Hand-over after the visit to the regional hospital trust.

They want a self-driving robot that disinfects corridors by blowing a dry fog of hydrogen peroxide while it drives. Night staff do this now with a machine on a trolley, and coverage varies. The trust buys by open tender: 150 robots a year, with a price ceiling. We need a production cost below €9,000.

What the tender will ask:

- Fog 3 to 8 % peroxide solution, 15 ml/min, droplets under 10 µm, for 4 hours on one fill and one charge.
- 24 V on board. Mean draw while fogging no more than 340 W.
- Aim the fog up to 120° to either side of the driving direction, and get there from straight ahead within 5 s.
- Drive at 0.4 m/s or more, on vinyl floors and ramps up to 1 in 20. Stop before a stair edge, also on a wet floor.
- At most 800 mm long, 600 mm wide and 1,400 mm high. Turn round within a clear width of 900 mm, between parked beds.
- At most 90 kg with a full tank.
- Recharge within 12 hours from the trust's own 7 A chargers, which have a two-pole GX16 plug.
- Staff fill it without opening a cover, and empty it within an hour without tipping it.
- Without power, one person can wheel it away. What they grip must take 200 N. Any other outer part must take a 100 N push.
- Emergency stop to ISO 13850: everything that moves or sprays stops, and only a deliberate reset lets it start again.

Corridors are cleared of people first. Rooms are at 15 to 35 °C. The robot stands in its own fog every night and is wiped down every morning, so the electrics need protection from peroxide and from any leak inside. Filters must be changeable on the ward.

**Design reasoning**

**What the tender turns into**

15 ml/min for 4 hours is 3.6 litres. 340 W for 4 hours is 1,360 Wh. I plan for 80 kg with liquid, so a 1 in 20 ramp pulls with 80 × 9.81 × 0.05 = 39 N. With about 25 N of rolling drag, the drive has to push with 64 N. A 100 N push at the edge of a part 480 mm wide gives 24 N m about its turning axis.

**Fog within 340 W**

1. *Compressed air makes the droplets.* Evaporating 0.25 g/s takes 0.25 × 2,400 = 600 W, which is over the limit. A 250 W oil-free compressor gives 45 l/min at 2.8 bar, enough for three nozzles with 0.7 mm orifices at 15 l/min each.
2. *One head turns.* Three fixed sets of nozzles, all blowing, would need three such compressors. The head pans 135° each way at 30°/s.
3. *The air is cooled before it reaches soft tube.* It leaves the compressor at an estimated 155 °C, through a metal compression fitting and nine turns of PTFE tube in the fan's draught. Polyurethane tube, good for 60 °C, follows.
4. *The tank has no hole below the liquid.* It holds 3.9 litres under 0.4 litres of air. A dip tube leads through a filter, a peristaltic pump and a three-way valve. Switched over, the valve lets the same pump empty the tank through a coupling on the flank: 3.9 l at 100 ml/min takes 39 minutes. A pressure switch in the pump's supply keeps liquid from the nozzles until there are 2 bar of air.

**Turning between beds, and keeping grip**

5. *Two driven wheels in the middle, four castors at the corners.* With the driven axle near the tail of an 800 mm robot, say 150 mm from its end, the nose sweeps a circle of 1.3 m. With the axle in the middle, the handle's corner is the farthest point, at 406 mm, so the circle is 812 mm.
6. *The driven wheels are sprung and the castors are rigid.* At the foot of a 1 in 20 ramp, a wheel between castor contacts 167 and 213 mm away hangs 0.05 × 167 × 213 / 380 = 4.7 mm clear. Fixed wheels would spin there. Sprung castors would tilt the lidar. Each wheel moves 10 mm down and 14 mm up.
7. *Four springs of 1.9 N/mm, compressed by 44 mm, give 83 N each.* With some 40 N of weight in each wheel unit, the driven pair carries about 410 N, half of the total. The 64 N then needs a friction coefficient of 0.16.
8. *Bought hub motors, 8 N m rated.* The ramp needs 64 × 0.085 / 2 = 2.7 N m each, with no gearbox. If both wheels carry the whole robot, the hollow axle sees 390 N × 31 mm / 574 mm³ = 21 MPa at its clamp.
9. *Each carrier slides on two 12 mm posts.* The tyre's middle is 46 mm outside them. Sleeves set the bushes 121 mm apart, so each pair's side force is 0.38 of the wheel's load and the carrier doesn't jam.
10. *Four drop sensors look outward at 40°.* They see the floor 128 mm ahead of the castors' contacts. With half of the weight on braked wheels and friction of 0.3, braking is 1.5 m/s², so 0.45 m/s takes about 67 mm, plus some 25 mm of reaction.

**A neck that lets air, liquid and light through**

11. *Hollow spindle, motor beside it.* A motor on the axis would block the way of two tubes and the lamp lead. They pass a 44 mm bore and twist over 300 mm of free length.
12. *A NEMA 17 stepper of 0.55 N m with a 4:1 toothed belt* gives about 2.1 N m peak and 1.1 N m continuous. The head, at roughly 0.1 kg m², needs 0.2 N m to start at 2 rad/s², plus seal drag.
13. *Two 60 × 78 × 10 bearings, 40 mm apart.* A 100 N side push at the head's middle puts about 480 N on the upper one. There is no brake, since gravity doesn't turn the head. Pushed round with 24 N m, it ends on an 8 mm spring pin, which meets the motor bracket's edge with a lever of 28.6 mm: 840 N at 14.5 mm from the pulley, about 285 MPa before the slot's loss. Even doubled by the slot, that stays below the 1,000 MPa or so at which spring steel yields.

**Peroxide outside, electrics inside**

14. *Cooling air is scrubbed.* A 120 mm fan draws it through the rear cover's slots, past the peroxide probe and through a mist and catalyst cartridge. A closed duct, sealed to the cover, leaves no way round.
15. *Leaks have a way out.* A tray under the tank and the wet panel drains to the floor. Nozzles, jets and manifold are 316 steel.
16. *The neck's gap opens downward.* The turning sleeve hangs 9 mm over a fixed upstand, with a V-ring behind it.

**Covers and frame at 150 a year**

17. *The large covers are 3 mm ABS, vacuum formed.* Injection moulds of this size wouldn't pay back under the cost aim. The covers lean by 1.5° from their partings.
18. *Welded 304 frame on a 6 mm aluminium chassis.* The weld jig sets decks, panels and handle lugs in one go. Aluminium below saves mass.
19. *The handle is an 18 × 35 mm aluminium bar*, bolted to the frame. 200 N down at 271 mm from the outer bolts is 27 N m a leg, under 10 MPa, where 6061-T4 yields at about 110 MPa.

**Supply, stop and cables**

20. *Battery: 25.6 V, 60 Ah*, low in the chassis. 1,536 / 340 = 4.5 hours.
21. *Two stop buttons in one circuit drop a contactor through a two-channel relay.* With only the one at the left rear, someone in front would have to reach round, so the second is on the column's front, 720 mm up. Wheels, head, compressor, dosing pump and cooling fan stop, and only the reset button lets them start again. The fan is enclosed, but it moves too, so its supply goes through the relay with the pump's. A T-handle opens both wheel brakes by cable without power.
22. *Each hub motor's 10 mm cable* leaves through its axle and rolls in a loop of 50 mm radius as the wheel moves. No two plugs on the controller board are alike.

**Making**

- Vacuum formed ABS: bands, column halves, skirts, rear cover, doors, dished top, head shells.
- Laser-cut, some bent: chassis, decks, panels, brackets.
- Turned: spindle, housing, spacers, sleeves, nozzles, jets. Milled: wheel carriers, axle caps.
- Printed: neck sleeve and collar, head mount, sensor holders, filter holder, grips.
- Routed acrylic: light ring and base light guide. Rotationally moulded HDPE: tank.
- Bought: hub motors, castors, battery, compressor, dosing pump, drivers, sensors, bearings.

**Assembly and service**

1. Bolt castors, posts and pillars to the chassis. Lower the wheel units on and clip their springs.
2. Fit battery, fuses and wheel driver, then the welded frame with the lidar.
3. Fit tray, load cell, fan duct, compressor, electronics, and the pump, filter and valve on the wet panel.
4. Build the neck, tension the belt, slide the tank in from the front. Lay cables and tubes, and leak test with water.
5. Lower the bonded column and top, with the front stop button in place, and plug its lead into the safety relay. Fit rear cover, handle, bands and skirts, then the head.

For service, two rear doors reach the air filters and the wet panel. One screw opens the head, and two free the rear skirt, with fuses and battery behind it.

**Check against the brief**

- Fog rate and fill: met, up to 40 ml/min at 4 bar for 15, and 3.9 litres for 3.6. Droplet size: to be tested.
- 24 V: met, 25.6 V nominal. 4 hours: met with a new battery if the draw holds. Once it has lost 12 % of its capacity it falls short, so a larger pack or a date for its renewal has to be settled. 340 W: to be tested; compressor, fan, computer, dosing pump and lamps add up to about 300 W before driving. Whether wheels, brakes, pan drive and converter losses fit in the other 40 W has to be worked out first.
- Aim: met, 135° each way; 120° takes about 4 s.
- Speed: met, 0.45 m/s. Ramp: met on torque and wheel travel.
- Stair edge: to be tested. Just after a reversal, castors still pointing the other way cut the 128 mm to 82 mm, less than the 92 mm that stopping from 0.45 m/s takes. The controller must therefore hold 0.3 m/s for the first 300 mm, 13 times the castors' trail, while they swing round: stopping then takes 30 + 17 = 47 mm. That limit isn't in the model yet.
- Size: met as drawn, 702 × 515 × 1,227 mm. Turning: met as drawn, 812 mm. The longer and wider base that the weak spots call for must keep within 800 × 600 mm and the 900 mm circle. Its nose moves out with the castors by at least 220 − 167 = 53 mm, which makes 755 mm overall; whatever more the castors need has to be checked against the last 45 mm.
- Mass: about 80 kg by estimate, to be weighed.
- Charging: the plug fits, and 60 / 7 = 8.6 hours. Whether the trust's chargers give the 29.2 V that the pack needs isn't shown, and has to be asked.
- Filling and emptying: met, from outside and in 39 minutes. The head must be turned fully right to free the filler.
- Wheeling away without power: to be tested; about 25 N on the level by estimate.
- Electrics kept from fog, leaks and wiping: to be tested. Filters changed on the ward: met, through the rear doors.
- 200 N on the handle: met for strength. 100 N elsewhere: met for the neck's bearings (480 N against a static rating of some 10 kN) and stop pin, to be tested on the printed head mount, on the covers and on the bracket's edge, which the pin may dent. Missed for standing firm: either push can tip the robot, as the weak spots show.
- Emergency stop: laid out for it, with a button at the rear and one on the front, to be certified. The lidar turns too, but runs on from the computer's USB: its supply must also go through the relay. How warm the electrics get once the fan has stopped too has to be tested.
- Cost: not costed, so the €9,000 isn't shown; a costing is due before release. Formed covers, bought hub motors and a single turning head serve it.

Weak spots, of which I accept only the last:

- With its front castors blocked, the robot tips at about 150 N on the handle when its tank is empty (745 × 167 / 819).
- A 100 N sideways push at the head's middle gives 113 N m, against 119 N m with an empty tank and the castors turned in. The robot leans nearly 2° on its wheel springs first, which uses up most of that margin, and a push near the head's top can tip it. Against both, all four castors must stand further out under a longer and wider base, and the drop sensors with them. However they swivel, their contacts need more than 200 × 819 / 745 = 220 mm from the axle and 100 × 1,227 / 745 = 165 mm to each side; how much more, for the lean and for a centre of mass off the axle, has to be worked out.
- The jets' fine bores drop only about 0.7 kPa at 5 ml/min, twice what the nozzles' height difference makes, so even sharing needs a test, and finer bores before it: 0.3 mm would drop about 2.2 kPa.
- The air behind the coil may come near the soft tube's 60 °C in a hot room. The coil's length has to be worked out for 35 °C.
- The neck's drive lies under the bonded hood, which must come off for repairs.

The model that follows doesn't have the longer and wider base with its castors further out, the speed limit after a reversal, the lidar's supply through the relay or the jets' finer bores. It can't be released without them.

design.py (build123d, millimetres) builds the pieces and their assembly, and ends with product, the parts list, where each made piece names the folder of its shop programs. Its other words: bodies: what moves as one, the first standing still; joins: how the copies of a body hold; joints: a tree, each at 0 in the pose drawn; stops: copies that meet at the end of a range; couples: gears, screws, belts and cables; rolls: how it runs on the floor; springs: their two ends; cables: drawn only; order: each copy with the way it comes from, and how far; show: about six seconds of the product at work; along: threaded on before the wire is fixed; carries: the load of its use; yearly: how many are made in a year; spec: the ratings, loads, sizes and flows of such a product; drives: what moves each axis; tools: tool points with their payload. Part 1 of 4:

FILE: design.py
"""Mobile hydrogen peroxide fogging robot: +x is forward, +y its left, z up."""
import math
from bisect import bisect
from functools import cache
from itertools import accumulate

from build123d import *


# ---------------------------------------------------------------- covers
WALL, SEAM, BOND = 3, 1.5, 0.15  # formed ABS; gap between two covers; bond line
DRAFT = 1.5  # of the covers, from their parting
FULL, OVAL = 5, 2.4  # how full a plan is: 2 an ellipse, 6 nearly square
BASE = (300, 300, 242)  # plan of the base: behind the axle, ahead of it, to each side
HEM, WAIST = 65, 264  # the skirts' lower edge; the seam between skirts and upper covers
# Plans at even steps of height: (z, behind, ahead, to each side, fullness). The left flank mirrors the right
BAND_ROWS = [(250, 300, 300, 242, 5), (325, 299, 298, 242, 4.8), (400, 295, 292, 241, 4.5), (475, 289, 284, 239, 4.2),
             (550, 281, 274, 236, 4), (625, 272, 262, 232, 3.8), (700, 263, 249, 226, 3.7), (775, 256, 235, 217, 3.6),
             (850, 251, 220, 203, 3.4), (925, 247, 204, 182, 3.2), (1000, 238, 187, 152, 3)]
BAND_STEP = [-0.6, 3, 4.8, 5.4, 6, 6.5, 7, 8, 9, 10, 11]  # how far the rear cover lies under the band, row by row
LEDGE = [(-275, 962), (-225, 982), (-180, 984), (-135, 955), (-86, 914), (-39, 873), (19, 817), (75, 753), (132, 672),
         (177, 592), (212, 516), (243, 447), (272, 380), (292, 328), (316, 262)]  # the band's upper edge from the side
LEDGE_FALL, LEDGE_R = (0.028, 0.021), 12  # the ledge falls away outward, in x and z a mm; its rounded edge
SWEEP = [(0.75, 345), (-7, 395), (-27, 484), (-60, 611), (-83, 679), (-117, 763), (-153, 833), (-191, 884), (-228, 912), (-275, 922)]  # the band's lower edge
REAR_TOP, REAR_NOTCH, RANGER_CLEAR = 932, (-130, 808), 32  # the rear cover's top, its notch and its bite round the ranger's nut lie under the band
COLUMN_X = 28  # the column's widest line
COLUMN_ROWS = [(380, 268, 212, 172, OVAL), (540, 253, 210, 165, OVAL), (700, 238, 208, 158, OVAL), (860, 223, 206, 151, OVAL), (1020, 208, 204, 144, OVAL)]
COLUMN_FOOT = [(-215, 960), (-170, 950), (-20, 822), (110, 660), (225, 415), (260, 415)]  # its lower edge, inside the band
COLUMN_SEAL, SEAL_FOOT = (6, 1), (1.5, 4)  # a lip round the column lies over the bands' edge, and sheds liquid on to their ledge; width and height of lip and foot
SEAL_SQUEEZE = 0.4  # the bands lift that lip by 1.5; it is drawn a little into them
SEAM_SEAL = 2  # sponge in the two seams between the bands, before it is squeezed
SEAM_STRIP, SEAM_STRIP_Z = (16, 510), 430  # bonded behind the front seam, it sets the column's halves flush
RIM_Z, RIM_TILT, RIM_H, RIM_R = 988, 5.5, 19, 9  # the top's rim over COLUMN_X; it falls toward the front
RIM_PLAN, RIM_LEAN = (209.5, 207.5, 146), 0.1
DISH_DEEP, DISH_EDGE, DISH_FLOOR = 14, 20, 42  # the dished top: its depth, and where its slope begins and ends inside the rim
DISH_HOLE = 110  # under the neck collar
NECK_X, NECK_D = 14, 124
HEAD_Z, HEAD = 1130, (150, 240, 97)  # the head's middle; half its depth, width and height
HEAD_BACK, FACE_X = 20, 72  # its middle lies behind the neck's axis, its face ahead of it
PAN, PAN_RANGE = -119, 135
SLOT_X, SLOT_Z = 132, 231  # the lidar's slot runs round the nose from SLOT_X
STRIP_X, STRIP_Z, STRIP_H = 33, 128, 20  # the base light
GUIDE_DEEP, GUIDE_PROUD = 13, 1  # its light guide reaches in
GUIDE_CORNER = 7  # the guide's two inside corners behind the skirt, round for the router
STRIP_SAW, STRIP_SINK = 63, 6  # the disc that cuts its slot, and how far that sinks in
SONAR_AT, SONAR_END_Z, SONAR_HOLE = (5, 444), 185, 20.5  # the flanks' rangers; the front and the rear one
CAP_AT, CAP_SIZE, CAP_RISE = (18, 284), (120, 40), 14  # the caps over charging socket and drain
PORT_HOLE = 16.2  # under each cap
CAP_BOSS, CAP_GROOVE, CAP_SEAL_Z = 23, (19, 2.8), 5.5  # the cap's socket and its O-ring's groove
GRIP_AT, GRIP_SIZE, GRIP_LIP = (-155, 594), (46, 18), (64, 24, 8)  # finger recesses of the rear cover
GRIP_RUN = 28  # the disc's travel along their slots
HANDLE_Z, HANDLE_X, HANDLE_Y, HANDLE_R = 819, -389, 141.5, 70  # the handle's centre line
HANDLE_H, HANDLE_T, HANDLE_EDGE = 35, 18, 5
CONTROLS, CONTROLS_Y, PANEL_HOLE = {"stop": 720, "key": 605, "reset": 660, "release": 540}, 140, 22.3  # their heights in the rear cover's left corner
FRONT_STOP_Y = 40  # the second stop button, at the same height on the column's front, beside its seam
NUT_GAP = 0.1  # a ranger's flat nut bears with its rim on the curved wall
COLLAR_SCREW = (-32, 944)  # holds the top of each band (y, z)
VENT_Z, VENT_ROWS, VENT_PITCH, VENT_SIZE = 357, 10, 16, (116, 6)  # cooling slots in the rear cover
DOOR, DOOR_Z, DOOR_CORNER = (200, 150), {"service": 545, "pump": 822}, 2  # the rear cover's doors, to the air filters and to the wet panel; their openings' corners
DOOR_SCREWS, DOOR_BLOCK = (90, 132), (20, 36, 10)  # their screws' spacing, and the blocks bonded behind the openings' edges
INSERT = (5, 8)  # the M4 inserts in those blocks: hole and length
FILLER_AT, FILLER_D = (-88, -42), 36  # the white filler cap behind the neck; the head, turned fully to the right, leaves it open to the sky
DISH_SEAL, DISH_SQUEEZE = (48, 44, 0.6), 0.3  # the grommet round the filler: hole, and its membrane, which is too soft to load the scale; its grip on the wall
NECK_NOTCH = (52, 14)  # the opening under the head reaches so far into the front and the back shell
NOTCH_SAW, NOTCH_Z, NOTCH_RUN = 63, -113, 24  # the disc that cuts it, its height and its travel
RING, RING_W, RING_T, RING_EDGE = (189, 76), 21, 6, 4  # the face's light ring: half width and height; its band
FACE_T, FACE_LAP = 3, 6
NOZZLES = [(-77, 10), (77, 10), (0, -27)]  # on the face
CUP_D, CUP_H, CUP_MOUTH, CUP_FLOOR = 40, 7, 33, 10
NECK_SLEEVE, NECK_WALL = (987, 1030), 3  # the neck's sleeve turns with the head
UPSTAND_D, UPSTAND_Z = 114, (984, 996)  # the fixed collar rises inside it, so that the lap opens downward

# ---------------------------------------------------------------- running gear
WHEEL_D, WHEEL_W, HUB_D, WHEEL_Y = 170, 50, 140, 178
AXLE_Z = WHEEL_D / 2
AXLE_D, AXLE_FLATS, AXLE_BORE, AXLE_END_Y = 20, 16, 11, 127  # hub motor's hollow axle; it ends inside its clamp, so that the cable has room to bend
HUB_CABLE, LOOP_Y, LOOP_R, LOOP_TOP = 10, 97, 50, 182  # that cable rises beside the battery in a loop, which rolls as the wheel moves
RELEASE_ARM, RELEASE_PIVOT = (20, 105, 4), (68, 37)  # on the hub motor: the arm that carries its brake's release lever; the pivot, above the axle and inward
LEVER, RELEASE_PULL, BOWDEN = (21, 10, 4), 9, (5, 1.5)  # that lever's reach and section; its stroke; the cable's sheath and wire
CASTOR_AT, CASTOR_H, CASTOR_D, CASTOR_W, CASTOR_TRAIL = (190, 182), 70, 50, 20, 23
CASTOR_PLATE, CASTOR_HOLES, CASTOR_HUB, CASTOR_RACE = 60, 48, 25, 40
CASTORS = {"front right": (1, -1, 110), "front left": (1, 1, 110), "rear right": (-1, -1, 130), "rear left": (-1, 1, 130)}
CHASSIS_T, PLATE_GAP = 6, 6  # chassis and lower deck end so far inside the covers' surface
CHASSIS_Z = CASTOR_H + CHASSIS_T
CARRIER, CARRIER_Y, CARRIER_EDGE = (130, 30, 44), 132, 2  # its lower edge is chamfered, for the cable
CUT_OUT, CUT_OUT_Y, EDGE_TRIM = (62, 62), 126, (48, 7, 1.5)  # in the chassis, under axle cap and cable; the guard on its inner edge: length, depth, wall
CAP_BLOCK, CAP_SCREW_X, CAP_GAP, SLOT_PLAY = (52, 27), 18, 0.3, 0.1  # the axle cap
POST_X, POST_D, POST_PLAY = 48, 12, 0.03  # the carriers' guide posts, which are tightened with the carrier on them
BUSH_OD, BUSH_L, BUSH_FLANGE, BUSH_GRIP = 14, 15, 20, 0.06  # flanged plain bush 12 x 14 x 15, and how tight it is in its H7 seat
SLEEVE_D, SLEEVE_BORE, SLEEVE_SEAT, SLEEVE_PLAY = 20, 13, 18, 0.05  # inside each spring, a sleeve sets the carrier's bushes 121 apart
BUMP, DROOP, STOP_RING = 14, 10, (19, 6)  # travel of the wheels and the rubber rings that end it
SPRING_WIRE, SPRING_OD, SPRING_COILS, SPRING_PRELOAD = 2.5, 28, 11, 44  # 1.9 N a mm, 83 N each
GUIDE_FLANGE, GUIDE_SPIGOT, GUIDE_L = (30, 4), 22, 12  # the spring guide's seat, spigot and length
KEEPER, KEEPER_GROOVE, KEEPER_DROP = (10, 20, 1.2), 1.25, 4  # DIN 6799 clip near each post's top: the springs stay captive without the frame
PILLAR_D, PILLARS = 20, [(116, -185), (116, 185), (-245, -120), (-245, 120)]
TAP_DEEP = 16  # in the ends of posts and pillars

# ---------------------------------------------------------------- frame
DECK_T, LOWER_Z, TANK_DECK_Z = 4, 268, 623  # the decks' upper faces
TOP_T, TOP_Z = 5, 930
TUBE, TUBE_WALL, TUBE_R, TUBE_X, TUBE_Y = 25, 2, 3, (-88, 118), 100  # the four frame posts
TANK_DECK = [(150, 124), (-116, 124), (-160, 88), (-220, 88)]  # left half of each outline
TOP_DECK = [(175, 60), (134, 117), (72, 138), (-22, 138), (-104, 116), (-150, 60), (-225, 60)]
PANEL, PANEL_Z = (223, 190), 515  # size and middle height
WET_PANEL, WET_Z = (254, 134), 832  # behind the pump door; its tube joints lie above the tank, so that a leak cannot siphon it
LUG, LUG_X, HANDLE_END, HANDLE_BOLTS = (20, 35, 94), TUBE_X[0], -46, (-118, -58)
GROMMETS, GROMMET_HOLE, GROMMET_BORE = [(-150, 140), (-150, -140), (95, -142), (95, 142)], 40, 32  # in the lower deck
BRAKE_GROMMET = (12, 8)  # hole and bore, in which the brake cables slide as the wheels rise
CLEAT, CLEAT_FACE, CLEAT_DRAFT, PILOT = (15, 10.5, 14), (36, 16, 3.5), 0.6, 3.2  # blocks bonded into the covers; pilot of their screws
CLEAT_LEAN, CLEAT_CROWN, LEANING = 2.7, 430, ("Rear cover", "Right column", "Left column")  # the face of those in the covers that lean in
CLEAT_FLOAT, DRIVER_HOLE = 4, 10  # the cleats' screws stand in slots along the wall, to set the seams; the chassis's holes under them
SKIRT_BRACKET, SKIRT_HOLE_AT, SKIRT_FOOT_HOLES = (24, 30, 3), 15, 16  # its legs, width and thickness; its holes from the corner, and their spacing in the foot
SKIRT_SCREW_Y, SIDE_BRACKET_Y = 117, 234  # each skirt slides on to the side brackets, and has two level screws in its end
HOOK, HOOK_SLOT, HOOK_X = (20, 12.2, 20), (3.6, 14), 12  # bonded into the skirts' flanks
BLOCK_X, BLOCK_W, BLOCK_H, BLOCK_SCREWS = -196, 92, 24, [(-211, -15), (-211, 15)]  # the collar block
LINER_Z, LINER_T = 219, 3  # the lidar slot's dark floor

# ---------------------------------------------------------------- supply and controls
BATTERY, BATTERY_X, POLES = (300, 175, 170), -25, (45, 135, 12)  # its sockets' spacing, height and length
STRAP_X, STRAP_W, STRAP_FOOT, SHEET_T = (-120, 65), 30, 26, 2
STRAP_PLAY, PAD_T, PAD_FITTED = 1.5, 3, 2  # beside the battery; the foam under each strap, free and squeezed
CLIP_AT, CLIP_REACH, CLIP_LEGS = (145, 110), 13.5, 1.8  # the P-clips of the hub motors' cables
END_STOP = (80, 26, 30)  # the battery's end stops: width, foot, height
LIDAR_X, LIDAR_D, LIDAR_H, LIDAR_HOLES = 215, 76, 39, 40
# A drop sensor in each corner looks down and outward: it sees the floor 128 ahead of the nearest castor's contact and 37 outside its track
DROP_AT, DROP_TILT, DROP_SEAT_Z = (242, 166), 40, 13
DROP_HOLDER, DROP_FOOT, DROP_SCREWS, DROP_WINDOW = (36, 36, 31), (60, 14, 3), 48, (16, 9)  # its holder's block, foot and screws' spacing; the chassis's notch: width, and where it begins
FAN, FAN_T, FAN_HOLES, FAN_X, FAN_Z, FAN_FOOT = 120, 38, 105, -200, 375, 30
MIST_FILTER, FILTER_SQUEEZE = (124, 36), 1  # the cartridge ahead of the fan, as its holder squeezes it
HOLDER_WALL, HOLDER_BACK = 4, 11
DUCT_FLOOR = 273  # the intake duct reaches so far down, round the slots
DUCT_HOLE, DUCT_GROMMET = (-265, 332), (12, 4)  # where the probe's cable leaves it; its grommet's hole and bore
GASKET, GASKET_FITTED = (8, 6), 4.4  # the foam between the duct's edge and the rear cover: its section, and its thickness when squeezed
PROBE_AT, PROBE_BOSS = (-245, 293), 12  # the probe faces the two lowest slots from 10 away
BOARD, BOARD_T, BOARD_R, BOARD_HOLES, BOARD_AT, STANDOFF = (170, 90), 2, 3, (160, 80), (0, 42), 10
PLUG_ROW = 36  # the board's plugs stand in an upper and a lower row
# No two plugs are of the same family and number of ways: (x, row, family, ways)
PLUGS = {"ring lamp": (-60, 1, "XH", 2), "home": (-45, 1, "PH", 3), "load cell": (-30, 1, "PH", 4), "pump": (-15, 1, "Micro-Fit", 2), "air": (0, 1, "Micro-Fit", 4),
         "valve": (15, 1, "XH", 4), "computer": (31, 1, "PH", 5), "relay": (50, 1, "XH", 6),
         "drops": (-59, -1, "PH", 13), "base lamp": (-37, -1, "XH", 3), "step": (-22, -1, "PH", 6), "rangers": (1, -1, "PH", 12), "fan": (25, -1, "XH", 5),
         "stop": (44, -1, "VH", 3), "supply": (66, -1, "VH", 2)}
FOOT_T, SOCKET_PITCH = 3, 22  # of all bought units
# Bought units: the plate that each stands on, its place and turn there, its size, and its holes' spacing across
UNITS = {"Wheel driver": ("chassis", (215, 0, 90), (160, 96, 33), 70),
         "Contactor": ("chassis", (-185, 122, 0), (68, 42, 62), 0),
         "Main fuse": ("chassis", (-185, -122, 0), (84, 30, 28), 0),
         "Branch fuse": ("chassis", (-122, 178, 90), (84, 30, 28), 0),
         "Peroxide probe": ("duct", (0, 0, 0), (76, 30, 40), 0),
         "Computer": ("right panel", (0, 35, 0), (140, 110, 45), 84),
         "Converter": ("right panel", (-37, -63, 0), (98, 50, 28), 0),
         "Compressor relay": ("right panel", (53, -63, 0), (60, 45, 26), 0),
         "Stepper driver": ("left panel", (-40, -64, 0), (96, 56, 24), 0),
         "Safety relay": ("left panel", (50, -68, 0), (76, 45, 40), 0),
         "Dosing pump": ("wet panel", (0, 28, -90), (72, 46, 62), 0),
         "Liquid filter": ("wet panel", (30, -38, -90), (56, 30, 32), 0),
         "Drain valve": ("wet panel", (-64, 28, -90), (52, 30, 58), 0),
         "Pressure switch": ("wet panel", (97, 20, 0), (56, 30, 40), 0)}
TOP_WIRED = ("Contactor", "Main fuse", "Branch fuse")  # they stand beside the way on which the battery slides out to the rear
# Their diameter and their tube sockets (angle, height, tube)
WET_UNITS = {"Dosing pump": (44, [(270, 48, 4), (90, 48, 6)]), "Liquid filter": (28, [(270, 14, 6), (90, 14, 6)]),
             "Drain valve": (26, [(90, 48, 4), (150, 48, 4), (315, 26, 6)]), "Pressure switch": (28, [(270, 14, 6), (90, 14, 6)])}

# ---------------------------------------------------------------- fog unit
COMPRESSOR, COMPRESSOR_X, COMPRESSOR_FEET = (220, 92, 150), 20, (140, 112)
BUFFER_D, BUFFER_H, BUFFER_STUD = 20, 20, 18
TRAY, TRAY_X, TRAY_T, TRAY_DRAFT = (360, 166, 18), -35, 2, 8  # under the tank and the wet panel
SPILL_AT, SPILL_OUT, SPILL_HOLE = (-180, -55), (-130, -142), 12.5  # the tray's drain, and where its hose ends under the chassis
SPILL_FITTING, SPILL_HOSE = (12, 14, 28), 11  # thread, its length and the length with the hose's tail
CELL, CELL_PAD, CELL_HOLES = (130, 26, 22), 3, (106, 15)  # single-point load cell
SEAT_HOLE, SEAT_T = 40, 6  # the load cell's steel seat comes through the tray and keeps the cell dry
TANK, TANK_X, TANK_WALL, TANK_R = (260, 160, 122), 0, 4, 12  # 3.9 litres under 0.4 of air
TANK_HOLE, TANK_HOLLOW, DIP_AT, DIP_HOLE = 46, (70, 7), (-90, 55), 12  # the dip tube enters at the top, so no hole lies under the liquid
BREATHER_AT = (-25, 25)  # a tube from the tank's roof lets gas out, and an overfill into the tray
CRADLE_H, CRADLE_LIPS, CRADLE_PLAY = 30, (50, 140), 1.5
WEBBING, WEBBING_X = (25, 1.2), 45  # the strap round tank and cradle
FILLER_TOP, FILLER_BORE, FILLER_CAP = 992, 28, (44, 12)
FILLER_DIP, FILLER_SEAT = 12, 34  # the neck ends above the full level; its groove for the tank's seal
NOZZLE_THREAD, NOZZLE_BARREL, NOZZLE_L, NOZZLE_PORT_Z, NOZZLE_FLAT, PORT_FLAT = (24, 1.5, 16), 22, 37, -23, 9.5, 14
CHAMBER_D, CHAMBER_END, ORIFICE = 9, -5, 0.7  # 15 litres of air a minute each at 2.8 bar
JET_THREAD, JET_HEX, JET_STEM, JET_TIP, JET_BORE = (10, 1, 9), (14, 9), 5.5, -8, (3, 0.4)
JET_SHANK, JET_RELIEF = 1.5, (10.2, 2)  # the jet's plain shank, and the nozzle's counterbore that takes it as the seal is squeezed
JET_LAND = 2.5  # the fine bore's length: its 3 kPa shares the liquid out among the three nozzles
MANIFOLD, MANIFOLD_ROW, MANIFOLD_PITCH, MANIFOLD_Z = (70, 40, 20), 11, 22, 26
AIR, LIQUID = (6, 6, 12, 19), (4, 5, 10, 17)  # push-in fittings: tube, thread, across flats, height

# ---------------------------------------------------------------- head pan; heights from the top deck
BEARING, BEARING_Z, LANDS = (60, 78, 10), (2, 42), (65, 73)  # 6812 bearings, and the shoulders that they bear on
HOUSING_D, HOUSING_FLANGE, HOUSING_PILOT, HOUSING_BOLTS = 92, (124, 8), (84, 4), 108
SEAL_D, SEAL_Z, HOUSING_H = 86, 53, 60  # seat of the V-ring VA 85: 11 wide when free, 9 as fitted
CLIP, CLIP_BORE, CLIP_GROOVE = 2.5, 71, (81, 2.65)  # a spiral ring in the DIN 472 groove of a 78 bore: it has no lugs to meet the spindle
SPINDLE_BORE, SPINDLE_END, SPINDLE_FLANGE, FLANGE_Z = 44, -14, (104, 8), 62
SPINDLE_SEAT, CLAMP_GAP = BEARING[0] + 0.01, 0.2  # k5 in the bearings; the pulley bears on their inner rings, clear of the spindle's end
SPIGOT = (50, 3)  # centres the head mount
MOUNT_D, MOUNT_BOLTS, MOUNT_BASE, MOUNT_TUBE, MOUNT_WALL = 112, 78, 6, 54, (-32, -22, 44)
RIB_T, RIB_W, RIB_GAP, RIB_PLAY, TIE_D = 5, 14, 90, 0.15, 12  # the rib that the head's back slips on to, and the tie that draws it home
PULLEY_Z, PULLEY_W, PULLEY_BOLTS, PULLEY_TAP = -22, 13, 52, 11
PITCH, BIG_TEETH, SMALL_TEETH, BELT_TEETH, BELT_W = 5, 60, 15, 75, 9  # HTD 5M, 4 to 1
BELT_BACK, BELT_LAND, BELT_TOOTH = 1.17, 0.57, [(0.58, 1.94), (1.07, 1.6), (1.44, 0.97), (1.8, 0)]
GROOVE_W, GROOVE_DEEP = 3.6, 2.2
PIN_R, PIN, MAGNET_R, MAGNET = 38, (8, 30, 1.5), 38, (6, 3)  # stop pin (diameter, length, wall), which meets the tongue at 139 degrees, and home magnet
MOTOR, MOTOR_L, MOTOR_HOLES, MOTOR_PILOT, MOTOR_Z = 42.3, 66, 31, 22, -38  # NEMA 17 with its encoder
BRACKET_T, BRACKET_W, BRACKET_IN, BRACKET_OUT, BRACKET_SCREWS = 3, 52, 34, 62, (32, 104)
TONGUE_W, LINE_HOLE, LINE_CIRCLE, LINES = 42, 30, 16, (4, 3, 6)  # the grommet under the spindle grips liquid tube, lamp lead and air tube
HOME_SWITCH, HOME_HOLES = (11, 28, 5), 19
SMALL_HUB, SMALL_FACE, SMALL_FLANGE = (16, 7), 10.3, (27, 1)

# ---------------------------------------------------------------- fasteners
# Every screw in a metal thread is set with medium threadlocker
CLEAR = {3: 3.4, 4: 4.5, 5: 5.5, 6: 6.6, 8: 9}  # clearance holes; tapped holes are drawn at the thread's size
HEADS = {3: (5.5, 2.5), 4: (7, 3), 5: (8.5, 4), 6: (10, 5), 8: (13, 6)}  # ISO 4762: head, key
BUTTONS = {4: (7.6, 2.2, 2.5), 5: (9.5, 2.75, 3), 6: (10.5, 3.3, 4), 8: (14, 4.4, 5)}  # ISO 7380: head, height, key

ON_Z = (Align.CENTER, Align.CENTER, Align.MIN)
UNDER_Z = (Align.CENTER, Align.CENTER, Align.MAX)
FLIP = Rot(180, 0, 0)
SIDES = (-1, 1)
RIM = Location((COLUMN_X, 0, RIM_Z), (0, RIM_TILT, 0))
NECK = Pos(NECK_X, 0, TOP_Z)
SPINDLE = NECK * Rot(0, 0, PAN)
HEAD_PLACE = SPINDLE * Pos(0, 0, HEAD_Z - TOP_Z)
FORWARD = Plane.YZ.location
FACE = HEAD_PLACE * Pos(FACE_X, 0, 0) * FORWARD
SHELLS = HEAD_PLACE * Pos(-HEAD_BACK, 0, 0)
HEAD_POLE = Pos(-HEAD[0], 0, 0) * FORWARD * FLIP
FRAME_X = sum(TUBE_X) / 2
FRAME_SIDE = TUBE_Y + TUBE / 2
PLATES = {"chassis": Pos(0, 0, CHASSIS_Z), "lower deck": Pos(0, 0, LOWER_Z),  # the face of each plate that carries units
          "right panel": Plane((FRAME_X, -FRAME_SIDE - DECK_T, PANEL_Z), (1, 0, 0), (0, -1, 0)).location,
          "left panel": Plane((FRAME_X, FRAME_SIDE + DECK_T, PANEL_Z), (-1, 0, 0), (0, 1, 0)).location,
          "wet panel": Plane((LUG_X - LUG[2] / 2 - DECK_T, 0, WET_Z), (0, -1, 0), (-1, 0, 0)).location,
          "duct": Plane((PROBE_AT[0], 0, PROBE_AT[1]), (0, -1, 0), (-1, 0, 0)).location}
POST_L = LOWER_Z - DECK_T - CHASSIS_Z
CARRIER_TOP = AXLE_Z + AXLE_FLATS / 2 + CARRIER[2]
KEEPER_Z = CHASSIS_Z + POST_L - KEEPER_DROP
SPRING_L = KEEPER_Z - GUIDE_FLANGE[1] - CARRIER_TOP
SLEEVE_TOP = KEEPER_Z - GUIDE_L - STOP_RING[1] - BUMP - 1
CELL_Z = TANK_DECK_Z + SEAT_T
CELL_X = TANK_X + CELL_HOLES[0] / 2
SEAT_X = CELL_X + CELL_HOLES[0] / 2
CRADLE_Z = CELL_Z + CELL[2] + 2 * CELL_PAD
TANK_Z = CRADLE_Z + SHEET_T
FILLER_Z = TANK_Z + TANK[2] - FILLER_DIP
TIE_L = HEAD_BACK + HEAD[0] - WALL + MOUNT_WALL[0] - 0.5
BIG_R, SMALL_R = (teeth * PITCH / math.tau for teeth in (BIG_TEETH, SMALL_TEETH))
BELT_Z = PULLEY_Z + PULLEY_W / 2
MOUNT_Z = FLANGE_Z + SPINDLE_FLANGE[1]


# ---------------------------------------------------------------- the covers
def plan_point(t, behind, ahead, half, n):
    """The point of a plan at the angle t from the nose. Each quarter leans in by the draft from both partings."""
    c, s = (math.copysign(abs(round(v, 12)) ** (2 / n), v) for v in (math.cos(t), math.sin(t)))
    length, lean = ahead if c > 0 else behind, math.tan(math.radians(DRAFT))
    return Vector((length - lean * half * abs(s)) * c, (half - lean * length * abs(c)) * s)


@cache
def plan_points(behind, ahead, half, n, steps=8):
    """Points at even steps round a plan, anticlockwise from the nose, each with its outward normal."""
    found = []
    for quarter in range(4):
        fine = [plan_point((quarter + (1 - math.cos(k * math.pi / 300)) / 2) * math.pi / 2, behind, ahead, half, n) for k in range(301)]
        run = [0, *accumulate((b - a).length for a, b in zip(fine, fine[1:]))]
        found.append((fine[0], Vector(1, 0).rotate(Axis.Z, 90 * quarter)))
        for k in range(1, steps):
            i = bisect(run, s := run[-1] * k / steps) - 1
            way = (fine[i + 1] - fine[i]).normalized()
            found.append((fine[i] + way * (s - run[i]), Vector(way.Y, -way.X)))
    return found


def half_face(points, side):
    """The half of a plan that lies toward side (0 ahead, 90 left, 180 behind, 270 right), closed along its parting."""
    first, step = (side // 90 - 1) * len(points) // 4, (points[1] - points[0]).length
    arc = [points[(first + k) % len(points)] for k in range(len(points) // 2 + 1)]
    ways = [Vector(1, 0).rotate(Axis.Z, side + turn) * (a - b).length for turn, a, b in ((DRAFT, arc[0], arc[1]), (180 - DRAFT, arc[-1], arc[-2]))]
    return Face(Wire([Edge.make_spline(arc, ways, parameters=list(range(len(arc))), scale=False), Edge.make_line(arc[-1], arc[0])]))


def base_face(side, inset=0):
    return half_face([p - n * inset for p, n in plan_points(*BASE, FULL)], side)


def skin(rows, side, inset=0, steps=None, x=0):
    """Half of a body lofted through its rows, less inset square to its surface."""
    plans, faces = [plan_points(*row[1:]) for row in rows], []
    for k, row in enumerate(rows):
        below, above = max(k - 1, 0), min(k + 1, len(rows) - 1)
        leans = [(b[0] - a[0]).dot(p[1]) / (rows[above][0] - rows[below][0]) for a, p, b in zip(plans[below], plans[k], plans[above])]
        depth = inset + (steps[k] if steps else 0)
        faces.append(half_face([p - n * depth * math.hypot(1, lean) + Vector(x, 0, row[0]) for (p, n), lean in zip(plans[k], leans)], side))
    with BuildPart() as body:
        loft(faces)
    return body.part


def seat(body, start, way):
    """Where a line from inside leaves a body; z points out of its surface and y up."""
    point, normal = max(body.find_intersection_points(Axis(start, way)), key=lambda hit: hit[0].dot(Vector(way)))
    return Plane(point, Vector(0, 0, 1).cross(normal), normal).location


def wall_depth(place, inside, rim):
    """How far behind a curved wall's face something flat lies, which bears on the wall with its rim."""
    starts, way = [(place * Pos(*at, -20)).position for at in rim], place.z_axis.direction
    return round(20.01 - min((seat(inside, start, way).position - start).length for start in starts), 2)


def flank_seat(x, z):
    return seat(band_skin(), (x, -100, z), (0, -1, 0))


def on_left(place):
    """The same place on the other side of the robot."""
    return Plane(*(Vector(v.X * k, -v.Y * k, v.Z * k) for v, k in ((place.position, 1), (place.x_axis.direction, -1), (place.z_axis.direction, 1)))).location


def band_holes():
    return [(flank_seat(*SONAR_AT), SONAR_HOLE), (flank_seat(*CAP_AT), PORT_HOLE), (seat(band_skin(), (0, *COLLAR_SCREW), (-1, 0, 0)), 4.5)]


@cache
def control_place(name):
    return seat(rear_body(), (-100, CONTROLS_Y, CONTROLS[name]), (-1, 0, 0))


def rear_holes():
    return [(control_place(name), PANEL_HOLE) for name in CONTROLS]


def skirt_ranger(side):
    """In the front (0) or the rear (180) skirt."""
    return Rot(0, 0, side) * Pos(BASE[not side], 0, SONAR_END_Z) * FORWARD


@cache
def skirt_screws(side):
    way = -1 if side else 1
    return [seat(skirt_body(side), (100 * way, k * SKIRT_SCREW_Y, CHASSIS_Z + SKIRT_HOLE_AT), (way, 0, 0)) for k in SIDES]


def skirt_holes(side):
    return [(skirt_ranger(side), SONAR_HOLE), *[(place, CLEAR[4]) for place in skirt_screws(side)]]


def drill_through(holes):
    """Holes (place, diameter) square to a cover's wall."""
    for place, d in holes:
        add(Solid.make_cylinder(d / 2, 4 * WALL, Plane(place * Pos(0, 0, -3 * WALL))), mode=Mode.SUBTRACT)


@cache
def band_skin(inset=0):
    return skin(BAND_ROWS, 270, inset)


def ledge_line(inset=0):
    """The band's upper edge in the middle plane."""
    line = Edge.make_spline([Vector(x, 0, z) for x, z in LEDGE])
    spots = [k / 40 for k in range(41)]
    return Edge.make_spline([line @ t + (line % t).cross(Vector(0, 1, 0)) * -inset for t in spots])


def under_ledge(inset=0):
    """All that lies under the right half of the ledge."""
    top = ledge_line(inset)
    corners = [top @ 1, Vector(330, 0, 200), Vector(-330, 0, 200), Vector(-330, 0, 900), top @ 0]
    side_view = Face(Wire([top, *(Edge.make_line(a, b) for a, b in zip(corners, corners[1:]))]))
    outward = Vector(-LEDGE_FALL[0], -1, -LEDGE_FALL[1])
    return Solid.extrude(side_view.moved(Location(outward * -10)), outward * 300)


@cache
def band_body(inset=0):
    """The solid right half of the body under the ledge."""
    with BuildPart() as body:
        add(band_skin(inset))
        add(under_ledge(inset), mode=Mode.INTERSECT)
        fillet(body.edges().filter_by(lambda e: e.center().Y < -20 and e.center().Z > WAIST), LEDGE_R - inset)
    return body.part


@cache
def column_opening():
    """Seen from above, where the column comes through the right half of the ledge."""
    with BuildPart() as column:
        add(skin(COLUMN_ROWS, 270, -SEAM, x=COLUMN_X))
        add(band_body(WALL), mode=Mode.SUBTRACT)
    line = max(column.edges().filter_by(lambda e: e.center().Y < -20), key=lambda e: e.bounding_box().size.Z)
    points = sorted((line @ (k / 40) for k in range(41)), key=lambda p: p.X)
    return Edge.make_spline([Vector(p.X, p.Y) for p in points])


def sweep_line():
    return Edge.make_spline([Vector(*p) for p in SWEEP], [Vector(0, 1), Vector(-1, 0.1)])


@cache
def make_right_band():
    with BuildPart() as band:
        add(band_body())
        add(band_body(WALL), mode=Mode.SUBTRACT)
        split(bisect_by=Plane.XY.offset(WAIST + SEAM / 2), keep=Keep.TOP)
        split(bisect_by=Plane.XZ.offset(SEAM / 2), keep=Keep.TOP)
        with BuildSketch(Plane.XZ):  # what lies behind the sweep
            with BuildLine():
                add(sweep_line())
                Polyline(SWEEP[-1], (-330, SWEEP[-1][1]), (-330, 200), (SWEEP[0][0], 200), SWEEP[0])
            make_face()
        extrude(amount=300, both=True, mode=Mode.SUBTRACT)
        with BuildSketch(Plane.XY.offset(COLUMN_ROWS[0][0])):
            with BuildLine():
                add(column_opening())
                Line(column_opening() @ 1, column_opening() @ 0)
            make_face()
        extrude(amount=700, dir=(0, 0, 1), mode=Mode.SUBTRACT)
        drill_through(band_holes())
    return band.part


def mirrored(part):
    with BuildPart() as other:
        add(part.mirror(Plane.XZ))
    return other.part


def make_left_band():
    return mirrored(make_right_band())


@cache
def column_body(inset=0):
    return skin(COLUMN_ROWS, 270, inset, x=COLUMN_X)


def column_foot():
    line = Wire.make_polygon(COLUMN_FOOT, close=False)
    return line.fillet_2d(30, line.vertices().sort_by(Axis.X)[1:-2])


def column_top():
    """The line from the side on which the shoulder cover sits."""
    return [((p := (RIM * Pos(x, 0, -RIM_H - BOND)).position).X, p.Z) for x in (240, -240)]


@cache
def make_right_column():
    with BuildPart() as column:
        add(column_body())
        add(column_body(WALL), mode=Mode.SUBTRACT)
        split(bisect_by=Plane.XZ.offset(BOND / 2), keep=Keep.TOP)
        with BuildSketch(Plane.XZ):
            with BuildLine():
                add(column_foot())
                Polyline(COLUMN_FOOT[-1], *column_top(), COLUMN_FOOT[0])
            make_face()
        extrude(amount=300, both=True, mode=Mode.INTERSECT)
    return column.part


@cache
def front_stop_place():
    return on_left(seat(column_body(), (100, -FRONT_STOP_Y, CONTROLS["stop"]), (1, 0, 0)))


def stop_places():
    return [control_place("stop"), front_stop_place()]


def make_left_column():
    with BuildPart() as column:
        add(mirrored(make_right_column()))
        drill_through([(front_stop_place(), PANEL_HOLE)])
    return column.part


def make_column_seal(steps=48):
    """Its foot is stuck round the column; the bands slide in under its lip."""
    (wide, lip), (foot, high) = COLUMN_SEAL, SEAL_FOOT
    outline = [(0, -SEAL_SQUEEZE), (wide, -SEAL_SQUEEZE), (wide, lip), (foot, lip), (foot, high), (0, high)]  # off the column, over the ledge
    column = column_body() - under_ledge()
    corner, sections = max(column.edges().filter_by(lambda e: e.center().Y < -20), key=lambda e: e.bounding_box().size.Z), []
    wall, ledge = (next(face for face in column.faces() if corner in face.edges() and face.geom_type == kind) for kind in (GeomType.BSPLINE, GeomType.EXTRUSION))
    for k in range(steps + 1):
        spot, way = corner @ (k / steps), corner % (k / steps) if k % steps else Vector(0, 1, 0)
        out, up = wall.normal_at(spot), -ledge.normal_at(spot)
        u, v = (way.cross(a) / way.cross(a).dot(b) for a, b in ((up, out), (out, up)))
        sections.append(Face(Wire.make_polygon([spot + u * a + v * b for a, b in outline])))
    with BuildPart() as seal:
        loft(sections)
        mirror(about=Plane.XZ)
    return seal.part


def make_band_seal(ahead):
    """Stuck on the right band's edge, ahead of the column or behind it."""
    edges = make_right_band().faces().filter_by(Plane.XZ).filter_by_position(Axis.Y, -SEAM, 0).sort_by(Axis.X)
    with BuildPart() as seal:
        extrude(edges[-1 if ahead else 0], SEAM_SEAL, dir=(0, 1, 0))
    return seal.part


def make_seam_strip():
    with BuildPart() as strip:
        with BuildSketch():
            RectangleRounded(*SEAM_STRIP, 2, align=(Align.CENTER, Align.MIN))
        extrude(amount=-WALL)
    return strip.part


def seam_strip_place():
    low, high = (seat(column_body(WALL), (100, -SEAM_STRIP[0] / 2, SEAM_STRIP_Z + z), (1, 0, 0)).position for z in (0, SEAM_STRIP[1]))
    return Plane((low.X - BOND / 5, 0, low.Z), (0, 1, 0), Vector(0, 1, 0).cross(high - low)).location


@cache
def rear_body(inset=0):
    return skin(BAND_ROWS, 180, inset, BAND_STEP)


def grip_run(side):
    """From above, the two ends of the disc's way along a finger recess's slot."""
    place = seat(rear_body(), (GRIP_AT[0], side * 100, GRIP_AT[1]), (0, side, 0))
    ends = [(place * Pos(k * GRIP_RUN / 2, 0, STRIP_SAW / 2 - STRIP_SINK)).position for k in SIDES]
    return [Vector(round(p.X, 1), round(p.Y, 1)) for p in ends]


def ranger_bites():
    right = flank_seat(*SONAR_AT) * Pos(0, 0, -WALL)
    return [(right, RANGER_CLEAR), (on_left(right), RANGER_CLEAR)]


def vent_heights():
    return [VENT_Z + (k - (VENT_ROWS - 1) / 2) * VENT_PITCH for k in range(VENT_ROWS)]


@cache
def make_rear_cover():
    with BuildPart() as cover:
        add(rear_body())
        add(rear_body(WALL), mode=Mode.SUBTRACT)
        with BuildSketch(Plane.XZ):
            Polygon((-330, WAIST + SEAM / 2), (-SEAM / 2, WAIST + SEAM / 2), (-SEAM / 2, REAR_NOTCH[1]), REAR_NOTCH, (REAR_NOTCH[0], REAR_TOP), (-330, REAR_TOP), align=None)
        extrude(amount=300, both=True, mode=Mode.INTERSECT)
        with BuildSketch(Plane.XY.offset(GRIP_AT[1])):
            for side in SIDES:
                SlotCenterPoint(sum(grip_run(side), Vector()) / 2, grip_run(side)[0], STRIP_SAW)
        extrude(amount=GRIP_SIZE[1] / 2 + BOND, both=True, mode=Mode.SUBTRACT)
        with BuildSketch(Plane.YZ):
            with Locations(*[(0, z) for z in vent_heights()]):
                SlotOverall(*VENT_SIZE)
            with Locations((-HANDLE_Y, HANDLE_Z), (HANDLE_Y, HANDLE_Z)):
                RectangleRounded(HANDLE_T + SEAM, HANDLE_H + SEAM, HANDLE_EDGE + 0.5)
            with Locations(*[(0, z) for z in DOOR_Z.values()]):
                RectangleRounded(*(v + 2 * SEAM for v in DOOR), DOOR_CORNER)
        extrude(amount=-330, mode=Mode.SUBTRACT)
        drill_through(rear_holes() + ranger_bites())
    return cover.part


@cache
def door_screws(*doors):
    """On the doors' faces, square to the wall at the nearer edge; each y points to that edge."""
    places = []
    for name in doors:
        for y, z in grid(*DOOR_SCREWS):
            hole, edge = (seat(rear_body(), (-100, y, DOOR_Z[name] + up), (-1, 0, 0)) for up in (z, math.copysign(DOOR[1] / 2, z)))
            places.append(Location(hole.position, edge.orientation) * Rot(0, 0, 180 * (z < 0)))
    return places


def door(name):
    with BuildPart() as leaf:
        add(rear_body())
        add(rear_body(WALL), mode=Mode.SUBTRACT)
        with Locations((-300, 0, DOOR_Z[name])):
            Box(200, *DOOR, mode=Mode.INTERSECT)
        drill_through([(place, CLEAR[4]) for place in door_screws(name)])
    return leaf.part


def make_service_door():
    return door("service")


def make_pump_door():
    return door("pump")


def make_door_block():
    """About its insert; the far half is bonded behind the rear cover."""
    with BuildPart() as block:
        with Locations((0, DOOR_BLOCK[1] / 4)):
            Box(*DOOR_BLOCK, align=UNDER_Z)
        Hole(INSERT[0] / 2)
    return block.part


@cache
def skirt_body(side, inset=0, past=0):
    with BuildPart() as body:
        extrude(base_face(side, inset).moved(Pos(0, 0, HEM - past)), WAIST - SEAM / 2 - HEM + 2 * past, dir=(0, 0, 1))
    return body.part


def strip_path():
    """The way of the disc that cuts the base light's slot, from the right flank round the nose."""
    line = base_face(0, STRIP_SINK - STRIP_SAW / 2).edges().sort_by(SortBy.LENGTH)[-1]
    run_out = math.sqrt(STRIP_SINK * (STRIP_SAW - STRIP_SINK))
    start = (STRIP_X + run_out) / line.length
    return line.trim(start, 1 - start)


def strip_slot(play=0):
    """The slot from above."""
    path = strip_path()
    with BuildSketch() as slot:
        add(base_face(0, -20))
        add(base_face(0, GUIDE_DEEP), mode=Mode.SUBTRACT)
        split(bisect_by=Plane.YZ.offset((path @ 0).X), keep=Keep.TOP)
        with Locations(path @ 0, path @ 1):
            Circle(STRIP_SAW / 2 - play)
    return slot.sketch


@cache
def make_front_skirt():
    with BuildPart() as skirt:
        add(skirt_body(0))
        add(skirt_body(0, WALL, 1), mode=Mode.SUBTRACT)
        split(bisect_by=Plane.YZ.offset(SEAM / 2), keep=Keep.TOP)
        with Locations((SLOT_X, 0, SLOT_Z)):  # the lidar's slot is open toward the band
            Box(300, 600, 60, align=(Align.MIN, Align.CENTER, Align.MIN), mode=Mode.SUBTRACT)
        extrude(strip_slot().moved(Pos(0, 0, STRIP_Z)), STRIP_H / 2 + BOND, both=True, mode=Mode.SUBTRACT)
        drill_through(skirt_holes(0))
    return skirt.part


def make_rear_skirt():
    with BuildPart() as skirt:
        add(skirt_body(180))
        add(skirt_body(180, WALL, 1), mode=Mode.SUBTRACT)
        split(bisect_by=Plane.YZ.offset(-SEAM / 2), keep=Keep.BOTTOM)
        drill_through(skirt_holes(180))
    return skirt.part


def make_skirt_hook():
    """Rides on a side bracket's edge, at z = 0; its slot flares at both ends."""
    (length, _, high), (slot, deep) = HOOK, HOOK_SLOT
    with BuildPart() as hook:
        with Locations((0, 0, high - deep)):
            Box(*HOOK, align=UNDER_Z)
        with BuildSketch():
            Polygon(*both_halves([(length / 2, slot), (length / 4, slot / 2), (-length / 4, slot / 2), (-length / 2, slot)]), align=None)
        extrude(amount=-deep, mode=Mode.SUBTRACT)
    return hook.part


def shoulder_body(inset=0):
    """The solid under the shoulder cover, in the rim's frame: a rolled rim round a shallow dish."""
    foot = RIM_H + 3 + inset
    corners = [Vector(-RIM_LEAN * (foot - RIM_H), -foot), Vector(RIM_LEAN * RIM_H, 0), Vector(DISH_EDGE, 0), Vector(DISH_FLOOR, -DISH_DEEP), Vector(DISH_FLOOR + 8, -DISH_DEEP)]
    profile = Wire.make_polygon(corners, close=False)
    profile = profile.fillet_2d(RIM_R, [v for v in profile.vertices() if any((Vector(v) - c).length < 0.1 for c in corners[1:-1])])

    def ring(along):
        spot = profile @ along + (profile % along).cross(Vector(0, 0, inset))
        points = [p - n * spot.X + Vector(0, 0, spot.Y) for p, n in plan_points(*RIM_PLAN, OVAL)]
        return Wire([Edge.make_spline(points, periodic=True, parameters=list(range(len(points) + 1)))])

    marks = [0, *accumulate(edge.length / profile.length for edge in profile.edges().sort_by(Axis.X))][:-1]
    bands = [Shell.make_loft([ring(a + (b - a) * k / 4) for k in range(0, 5, 1 if n % 2 else 4)]).face() for n, (a, b) in enumerate(zip(marks, marks[1:]))]
    return Solid(Shell([Face(ring(0)), *bands, Face(ring(marks[-1]))])).fix()


def dish_holes():
    """Where the neck and the filler come through the dish: (x and y in the rim's frame, diameter)."""
    tilt = math.radians(RIM_TILT)
    return [(round((x - COLUMN_X) / math.cos(tilt) + DISH_DEEP * math.tan(tilt), 1), y, d) for x, y, d in ((NECK_X, 0, DISH_HOLE), (*FILLER_AT, DISH_SEAL[0]))]


def make_shoulder_cover():
    with BuildPart() as cover:
        add(shoulder_body())
        add(shoulder_body(WALL), mode=Mode.SUBTRACT)
        split(bisect_by=Plane.XY.offset(-RIM_H), keep=Keep.TOP)
        for x, y, d in dish_holes():
            with Locations((x, y, 0)):
                Hole(d / 2, RIM_H)
    return cover.part


@cache
def head_body(inset=0):
    """The head about its middle, facing +x."""
    with BuildPart() as body:
        add(Solid.make_sphere(1, Plane(origin=(0, 0, 0), x_dir=(0, 0, -1), z_dir=(1, 0, 0))))
        scale(by=tuple(v - inset for v in HEAD))
    return body.part


def head_shell(back, front, notch):
    """The head's wall between two planes, notched underneath from x = notch[0] to notch[1]."""
    with BuildPart() as shell:
        add(head_body())
        add(head_body(WALL), mode=Mode.SUBTRACT)
        with Locations((back, 0, 0)):
            Box(front - back, 600, 300, align=(Align.MIN, Align.CENTER, Align.CENTER), mode=Mode.INTERSECT)
        with BuildSketch(Plane.YZ.offset(notch[0])):
            with Locations((0, NOTCH_Z)):
                SlotCenterToCenter(NOTCH_RUN, NOTCH_SAW)
        extrude(amount=notch[1] - notch[0], mode=Mode.SUBTRACT)
    return shell.part


def make_head_front():
    return head_shell(BOND / 2, FACE_X + HEAD_BACK - BOND, (-1, NECK_NOTCH[0]))


def make_head_back():
    with BuildPart() as shell:
        add(head_shell(-200, -BOND / 2, (-NECK_NOTCH[1], 1)))
        drill_through([(HEAD_POLE, CLEAR[5])])
    return shell.part


def make_head_rib():
    """Half of it is bonded into the head's front; the back slips over the other half. Its edge runs parallel to the head's outside."""
    outline = Edge.make_ellipse(*HEAD[1:])
    with BuildPart() as rib:
        with BuildSketch():
            with BuildLine():
                Spline(*[outline @ (k / 96) + (outline % (k / 96)).rotate(Axis.Z, 90) * (WALL + RIB_PLAY) for k in range(96)], periodic=True)
            make_face()
            Ellipse(*(v - WALL - RIB_W for v in HEAD[1:]), mode=Mode.SUBTRACT)
            Rectangle(RIB_GAP, HEAD[2], align=(Align.CENTER, Align.MAX), mode=Mode.SUBTRACT)
        extrude(amount=RIB_T)
    return rib.part


def make_light_ring():
    with BuildPart() as ring:
        with BuildSketch():
            Ellipse(*RING)
            Ellipse(RING[0] - RING_W, RING[1] - RING_W, mode=Mode.SUBTRACT)
        extrude(amount=RING_T)
        fillet(ring.edges().group_by(Axis.Z)[-1], RING_EDGE)
    return ring.part


def make_face_plate():
    with BuildPart() as plate:
        with BuildSketch():
            Ellipse(*(v - RING_W + FACE_LAP for v in RING))
            with Locations(*NOZZLES):
                Circle(NOZZLE_THREAD[0] / 2 + 0.2, mode=Mode.SUBTRACT)
        extrude(amount=-FACE_T)
    return plate.part


def make_light_guide():
    with BuildPart() as guide:
        with BuildSketch() as plan:
            add(strip_slot(0.4))
            add(base_face(0, -GUIDE_PROUD), mode=Mode.INTERSECT)
            ends = plan.vertices().group_by(Axis.X)[1].sort_by(Axis.Y)
            fillet([ends[0], ends[-1]], GUIDE_CORNER)
        extrude(amount=STRIP_H, dir=(0, 0, 1))
    return guide.part


def make_slot_liner():
    with BuildPart() as liner:
        with BuildSketch():
            add(base_face(0, WALL + BOND))
            split(bisect_by=Plane.YZ.offset(SLOT_X), keep=Keep.TOP)
        extrude(amount=LINER_T, dir=(0, 0, 1))
    return liner.part


def make_port_cap():
    """Pushed on to the charging socket, or the drain coupling, which its O-ring grips."""
    with BuildPart() as cap:
        with BuildSketch():
            RectangleRounded(*CAP_SIZE, 5)
        extrude(amount=CAP_RISE)
        fillet(cap.edges().group_by(Axis.Z)[-1], 3)
        with BuildSketch():
            RectangleRounded(CAP_SIZE[0] - 5, CAP_SIZE[1] - 5, 2.5)
        extrude(amount=CAP_RISE - 2.5, mode=Mode.SUBTRACT)
        with BuildSketch(Plane.XY.offset(1.7)):
            Circle(CAP_BOSS / 2)
            Circle(PORT_HOLE / 2 + 0.1, mode=Mode.SUBTRACT)
        extrude(amount=CAP_RISE - 4)
        with Locations((0, 0, CAP_SEAL_Z)):
            Cylinder(CAP_GROOVE[0] / 2, CAP_GROOVE[1], mode=Mode.SUBTRACT)
    return cap.part


def grip_prism(length, width, radius):
    with BuildPart() as prism:
        with BuildSketch(Plane.XZ.offset(150)):
            with Locations(GRIP_AT):
                RectangleRounded(length, width, radius)
        extrude(amount=120)
    return prism.part


@cache
def make_right_grip():
    """A finger recess: its lip lies on the rear cover."""
    length, width = GRIP_SIZE
    with BuildPart() as grip:
        add(grip_prism(*GRIP_LIP))
        add(rear_body(-BOND), mode=Mode.SUBTRACT)
        add(grip_prism(length - 0.8, width - 0.8, 8))
        add(rear_body(-1.6), mode=Mode.INTERSECT)
        add(rear_body(14), mode=Mode.SUBTRACT)
        add(grip_prism(length - 4, width - 4, 6.4) - rear_body(12), mode=Mode.SUBTRACT)
    return grip.part


def make_left_grip():
    return mirrored(make_right_grip())


def cleat_pilot():
    return Solid.make_cone(PILOT / 2 + 0.15, PILOT / 2, CLEAT[2])


def make_cleat():
    """Bonded into a cover with its face at +x, and screwed to a plate from below: a boss and a rib behind a pad."""
    (reach, boss, high), (width, tall, thick) = CLEAT, CLEAT_FACE
    with BuildPart() as cleat:
        with BuildSketch():
            with Locations((reach, 0)):
                Rectangle(thick, width, align=(Align.MAX, Align.CENTER))
        extrude(amount=tall, taper=CLEAT_DRAFT)
        with BuildSketch():
            Circle(boss / 2)
            Rectangle(reach - 2, thick, align=(Align.MIN, Align.CENTER))
        extrude(amount=high, taper=CLEAT_DRAFT)
        add(cleat_pilot(), mode=Mode.SUBTRACT)
    return cleat.part

def make_leaning_cleat():
    with BuildPart() as cleat:
        add(make_cleat())
        with Locations(Location((CLEAT[0], 0, 0), (0, -CLEAT_LEAN, 0)) * Pos(-CLEAT_CROWN, 0, 0)):
            Cylinder(CLEAT_CROWN - 0.1, 100, rotation=(0, 0, 180), mode=Mode.INTERSECT)
    return cleat.part


def cleat_place(inside, z, start, way, leans=False):
    """A cleat on the plate at z, a bond line off the cover's inner surface."""
    middle = seat(inside, (*start, z + CLEAT_FACE[1] / 2), (*way, 0))
    out = Vector(middle.z_axis.direction.X, middle.z_axis.direction.Y).normalized()
    gaps = []
    for u, v in grid(*CLEAT_FACE[:2]) + grid(0, CLEAT_FACE[1])[:2]:
        corner = middle.position + Vector(-out.Y, out.X) * u + Vector(0, 0, v)
        set_back = leans * (0.1 + u * u / 2 / CLEAT_CROWN) + (v + CLEAT_FACE[1] / 2) * math.tan(math.radians(CLEAT_LEAN if leans else CLEAT_DRAFT))
        gaps.append((seat(inside, corner - out * 20, out).position - corner).dot(out) + set_back)
    spot = middle.position + out * (min(gaps) - BOND / 3 - CLEAT[0])
    return Location((round(spot.X, 2), round(spot.Y, 2), z), (0, 0, round(math.degrees(math.atan2(out.Y, out.X)), 1)))


@cache
def cleats():
    """The cleats of each cover."""
    def left(places):
        return [Location((p.position.X, -p.position.Y, p.position.Z), (0, 0, -p.orientation.Z)) for p in places]

    band = [cleat_place(band_skin(WALL), LOWER_Z, *at) for at in (((75, -100), (0, -1)), ((100, -70), (1, 0)))]
    cover = [cleat_place(rear_body(WALL), LOWER_Z, *at, True) for at in (((-70, -100), (0, -1)), ((-100, -94), (-1, 0)))]
    column = [cleat_place(column_body(WALL), TOP_Z, (x, -50), (0, -1), True) for x in (-6, 60)]
    return {"Right band": band, "Left band": left(band), "Rear cover": cover + left(cover), "Right column": column, "Left column": left(column)}


def cleats_on(z):
    """In plan, the cleats that stand on the deck at z."""
    return [Pos(0, 0, -z) * p for places in cleats().values() for p in places if abs(p.position.Z - z) < 1]


def collar_screws():
    right = band_holes()[2][0]
    return [right, on_left(right)]


def make_collar_block():
    """On the top deck's tail; the two bands are screwed to it."""
    with BuildPart() as block:
        with Locations((BLOCK_X, 0, TOP_Z)):
            Box(70, BLOCK_W / 2, BLOCK_H, align=(Align.MAX, Align.MAX, Align.MIN))
        add(band_skin(WALL + 0.05), mode=Mode.INTERSECT)
        with Locations((TOP_DECK[-1][0], 0, REAR_TOP + SEAM)):  # clears the rear cover's edge
            Box(40, 2 * BLOCK_W, 10, align=(Align.MAX, Align.CENTER, Align.MAX), mode=Mode.SUBTRACT)
        with Locations(collar_screws()[0]):
            Hole(PILOT / 2, 20)
        with Locations((*BLOCK_SCREWS[0], TOP_Z)):
            Hole(PILOT / 2, 16)
        mirror(about=Plane.XZ)
    return block.part


def make_neck_collar():
    """Stands on the dish's sloping floor; its shoulder falls outward."""
    (shoulder, top), bore = (z - TOP_Z for z in UPSTAND_Z), UPSTAND_D - 2 * NECK_WALL
    with BuildPart() as collar:
        add(turned((bore, 0), (NECK_D, 0), (NECK_D, shoulder), (UPSTAND_D, shoulder + 1), (UPSTAND_D, top), (bore, top)))
        split(bisect_by=Plane(NECK.inverse() * RIM * Pos(0, 0, BOND - DISH_DEEP)), keep=Keep.TOP)
    return collar.part


def make_neck_sleeve():
    """Pushed up to its ledge and bonded all round the head mount; its skirt hangs over the collar's upstand."""
    (hem, top), bore, ledge, skirt = (z - TOP_Z for z in NECK_SLEEVE), MOUNT_D + 2 * BOND, MOUNT_D - 3, NECK_D - 2 * NECK_WALL
    return turned((skirt, hem), (NECK_D, hem), (NECK_D, top - 1), (NECK_D - 2, top), (bore + 1, top), (bore, top - 0.5), (bore, MOUNT_Z - BOND / 2), (ledge, MOUNT_Z - BOND / 2),
                  (ledge, MOUNT_Z - 2), (skirt, MOUNT_Z - 2))


def handle_path():
    return [(HANDLE_END, -HANDLE_Y), (HANDLE_X, -HANDLE_Y), (HANDLE_X, HANDLE_Y), (HANDLE_END, HANDLE_Y)]


def make_handle():
    with BuildPart() as handle:
        with BuildLine() as path:
            FilletPolyline(*handle_path(), radius=HANDLE_R)
        with BuildSketch(Plane.YZ.offset(HANDLE_END)):
            with Locations((-HANDLE_Y, 0)):
                RectangleRounded(HANDLE_T, HANDLE_H, HANDLE_EDGE)
        sweep(path=path.line)
        with Locations(*[Location((x, 0, 0), (90, 0, 0)) for x in HANDLE_BOLTS]):
            Cylinder(CLEAR[8] / 2, 400, mode=Mode.SUBTRACT)
    return handle.part


# ---------------------------------------------------------------- plates and frame
def grid(along, across, x=0, y=0):
    """The corners of a rectangle."""
    return [(x + u * along / 2, y + v * across / 2) for u in SIDES for v in SIDES]


def circle_of(d, count=4, first=45):
    return [(d / 2 * math.cos(a), d / 2 * math.sin(a)) for a in (math.radians(first + 360 * k / count) for k in range(count))]


def pierce(*sets):
    """Round holes in the sketch: each set is a diameter and its places."""
    for d, places in sets:
        add([Pos(*at) * Face(Wire.make_circle(d / 2)) for at in places], mode=Mode.SUBTRACT)


def both_halves(left):
    return left + [(x, -y) for x, y in left[::-1]]


def unit_place(name):
    plate, (x, y, turn), *_ = UNITS[name]
    return PLATES[plate] * Location((x, y, 0), (0, 0, turn))


def foot_holes(name):
    *_, size, across = UNITS[name]
    return sorted(set(grid(size[0] - 12, across)))


def unit_taps(plate):
    """The tapped holes of a plate, for the units on it."""
    return [tuple((PLATES[plate].inverse() * unit_place(name) * Pos(*at)).position)[:2] for name in UNITS if UNITS[name][0] == plate for at in foot_holes(name)]


GUIDE_POSTS = grid(2 * POST_X, 2 * CARRIER_Y)
FRAME_POSTS = [(x, side * TUBE_Y) for x in TUBE_X for side in SIDES]
CASTOR_BOLTS = [at for u, v, _ in CASTORS.values() for at in grid(CASTOR_HOLES, CASTOR_HOLES, u * CASTOR_AT[0], v * CASTOR_AT[1])]
STRAP_IN, STRAP_H = BATTERY[1] / 2 + STRAP_PLAY, BATTERY[2] + PAD_FITTED
STRAP_HOLE, END_HOLE, FAN_FOOT_HOLE = STRAP_IN + STRAP_FOOT - 9, END_STOP[1] - 9, FAN_FOOT - 10
STRAP_SCREWS = [(x, side * STRAP_HOLE) for x in STRAP_X for side in SIDES]
END_SCREWS = grid(BATTERY[0] + 2 * END_HOLE, END_STOP[0] - 30, BATTERY_X)
FAN_SCREWS = [(FAN_X - SHEET_T + FAN_FOOT_HOLE, side * FAN_HOLES / 2) for side in SIDES]
HOLDER = MIST_FILTER[0] + 2 * HOLDER_WALL
FAN_PLACE = Pos(FAN_X, 0, FAN_Z) * FORWARD
HOLDER_PLACE = FAN_PLACE * Pos(0, 0, -SHEET_T) * Rot(0, 180, 0)
DUCT_PORT = Location((DUCT_HOLE[0], -HOLDER / 2, DUCT_HOLE[1]), (90, 0, 0))
CLIP_SCREWS = [(CLIP_AT[0], side * (CLIP_AT[1] + CLIP_REACH)) for side in SIDES]
BUFFERS = grid(*COMPRESSOR_FEET, COMPRESSOR_X)
LIDAR_SCREWS = grid(LIDAR_HOLES, LIDAR_HOLES, LIDAR_X)
CELL_SCREWS = grid(*CELL_HOLES, CELL_X)
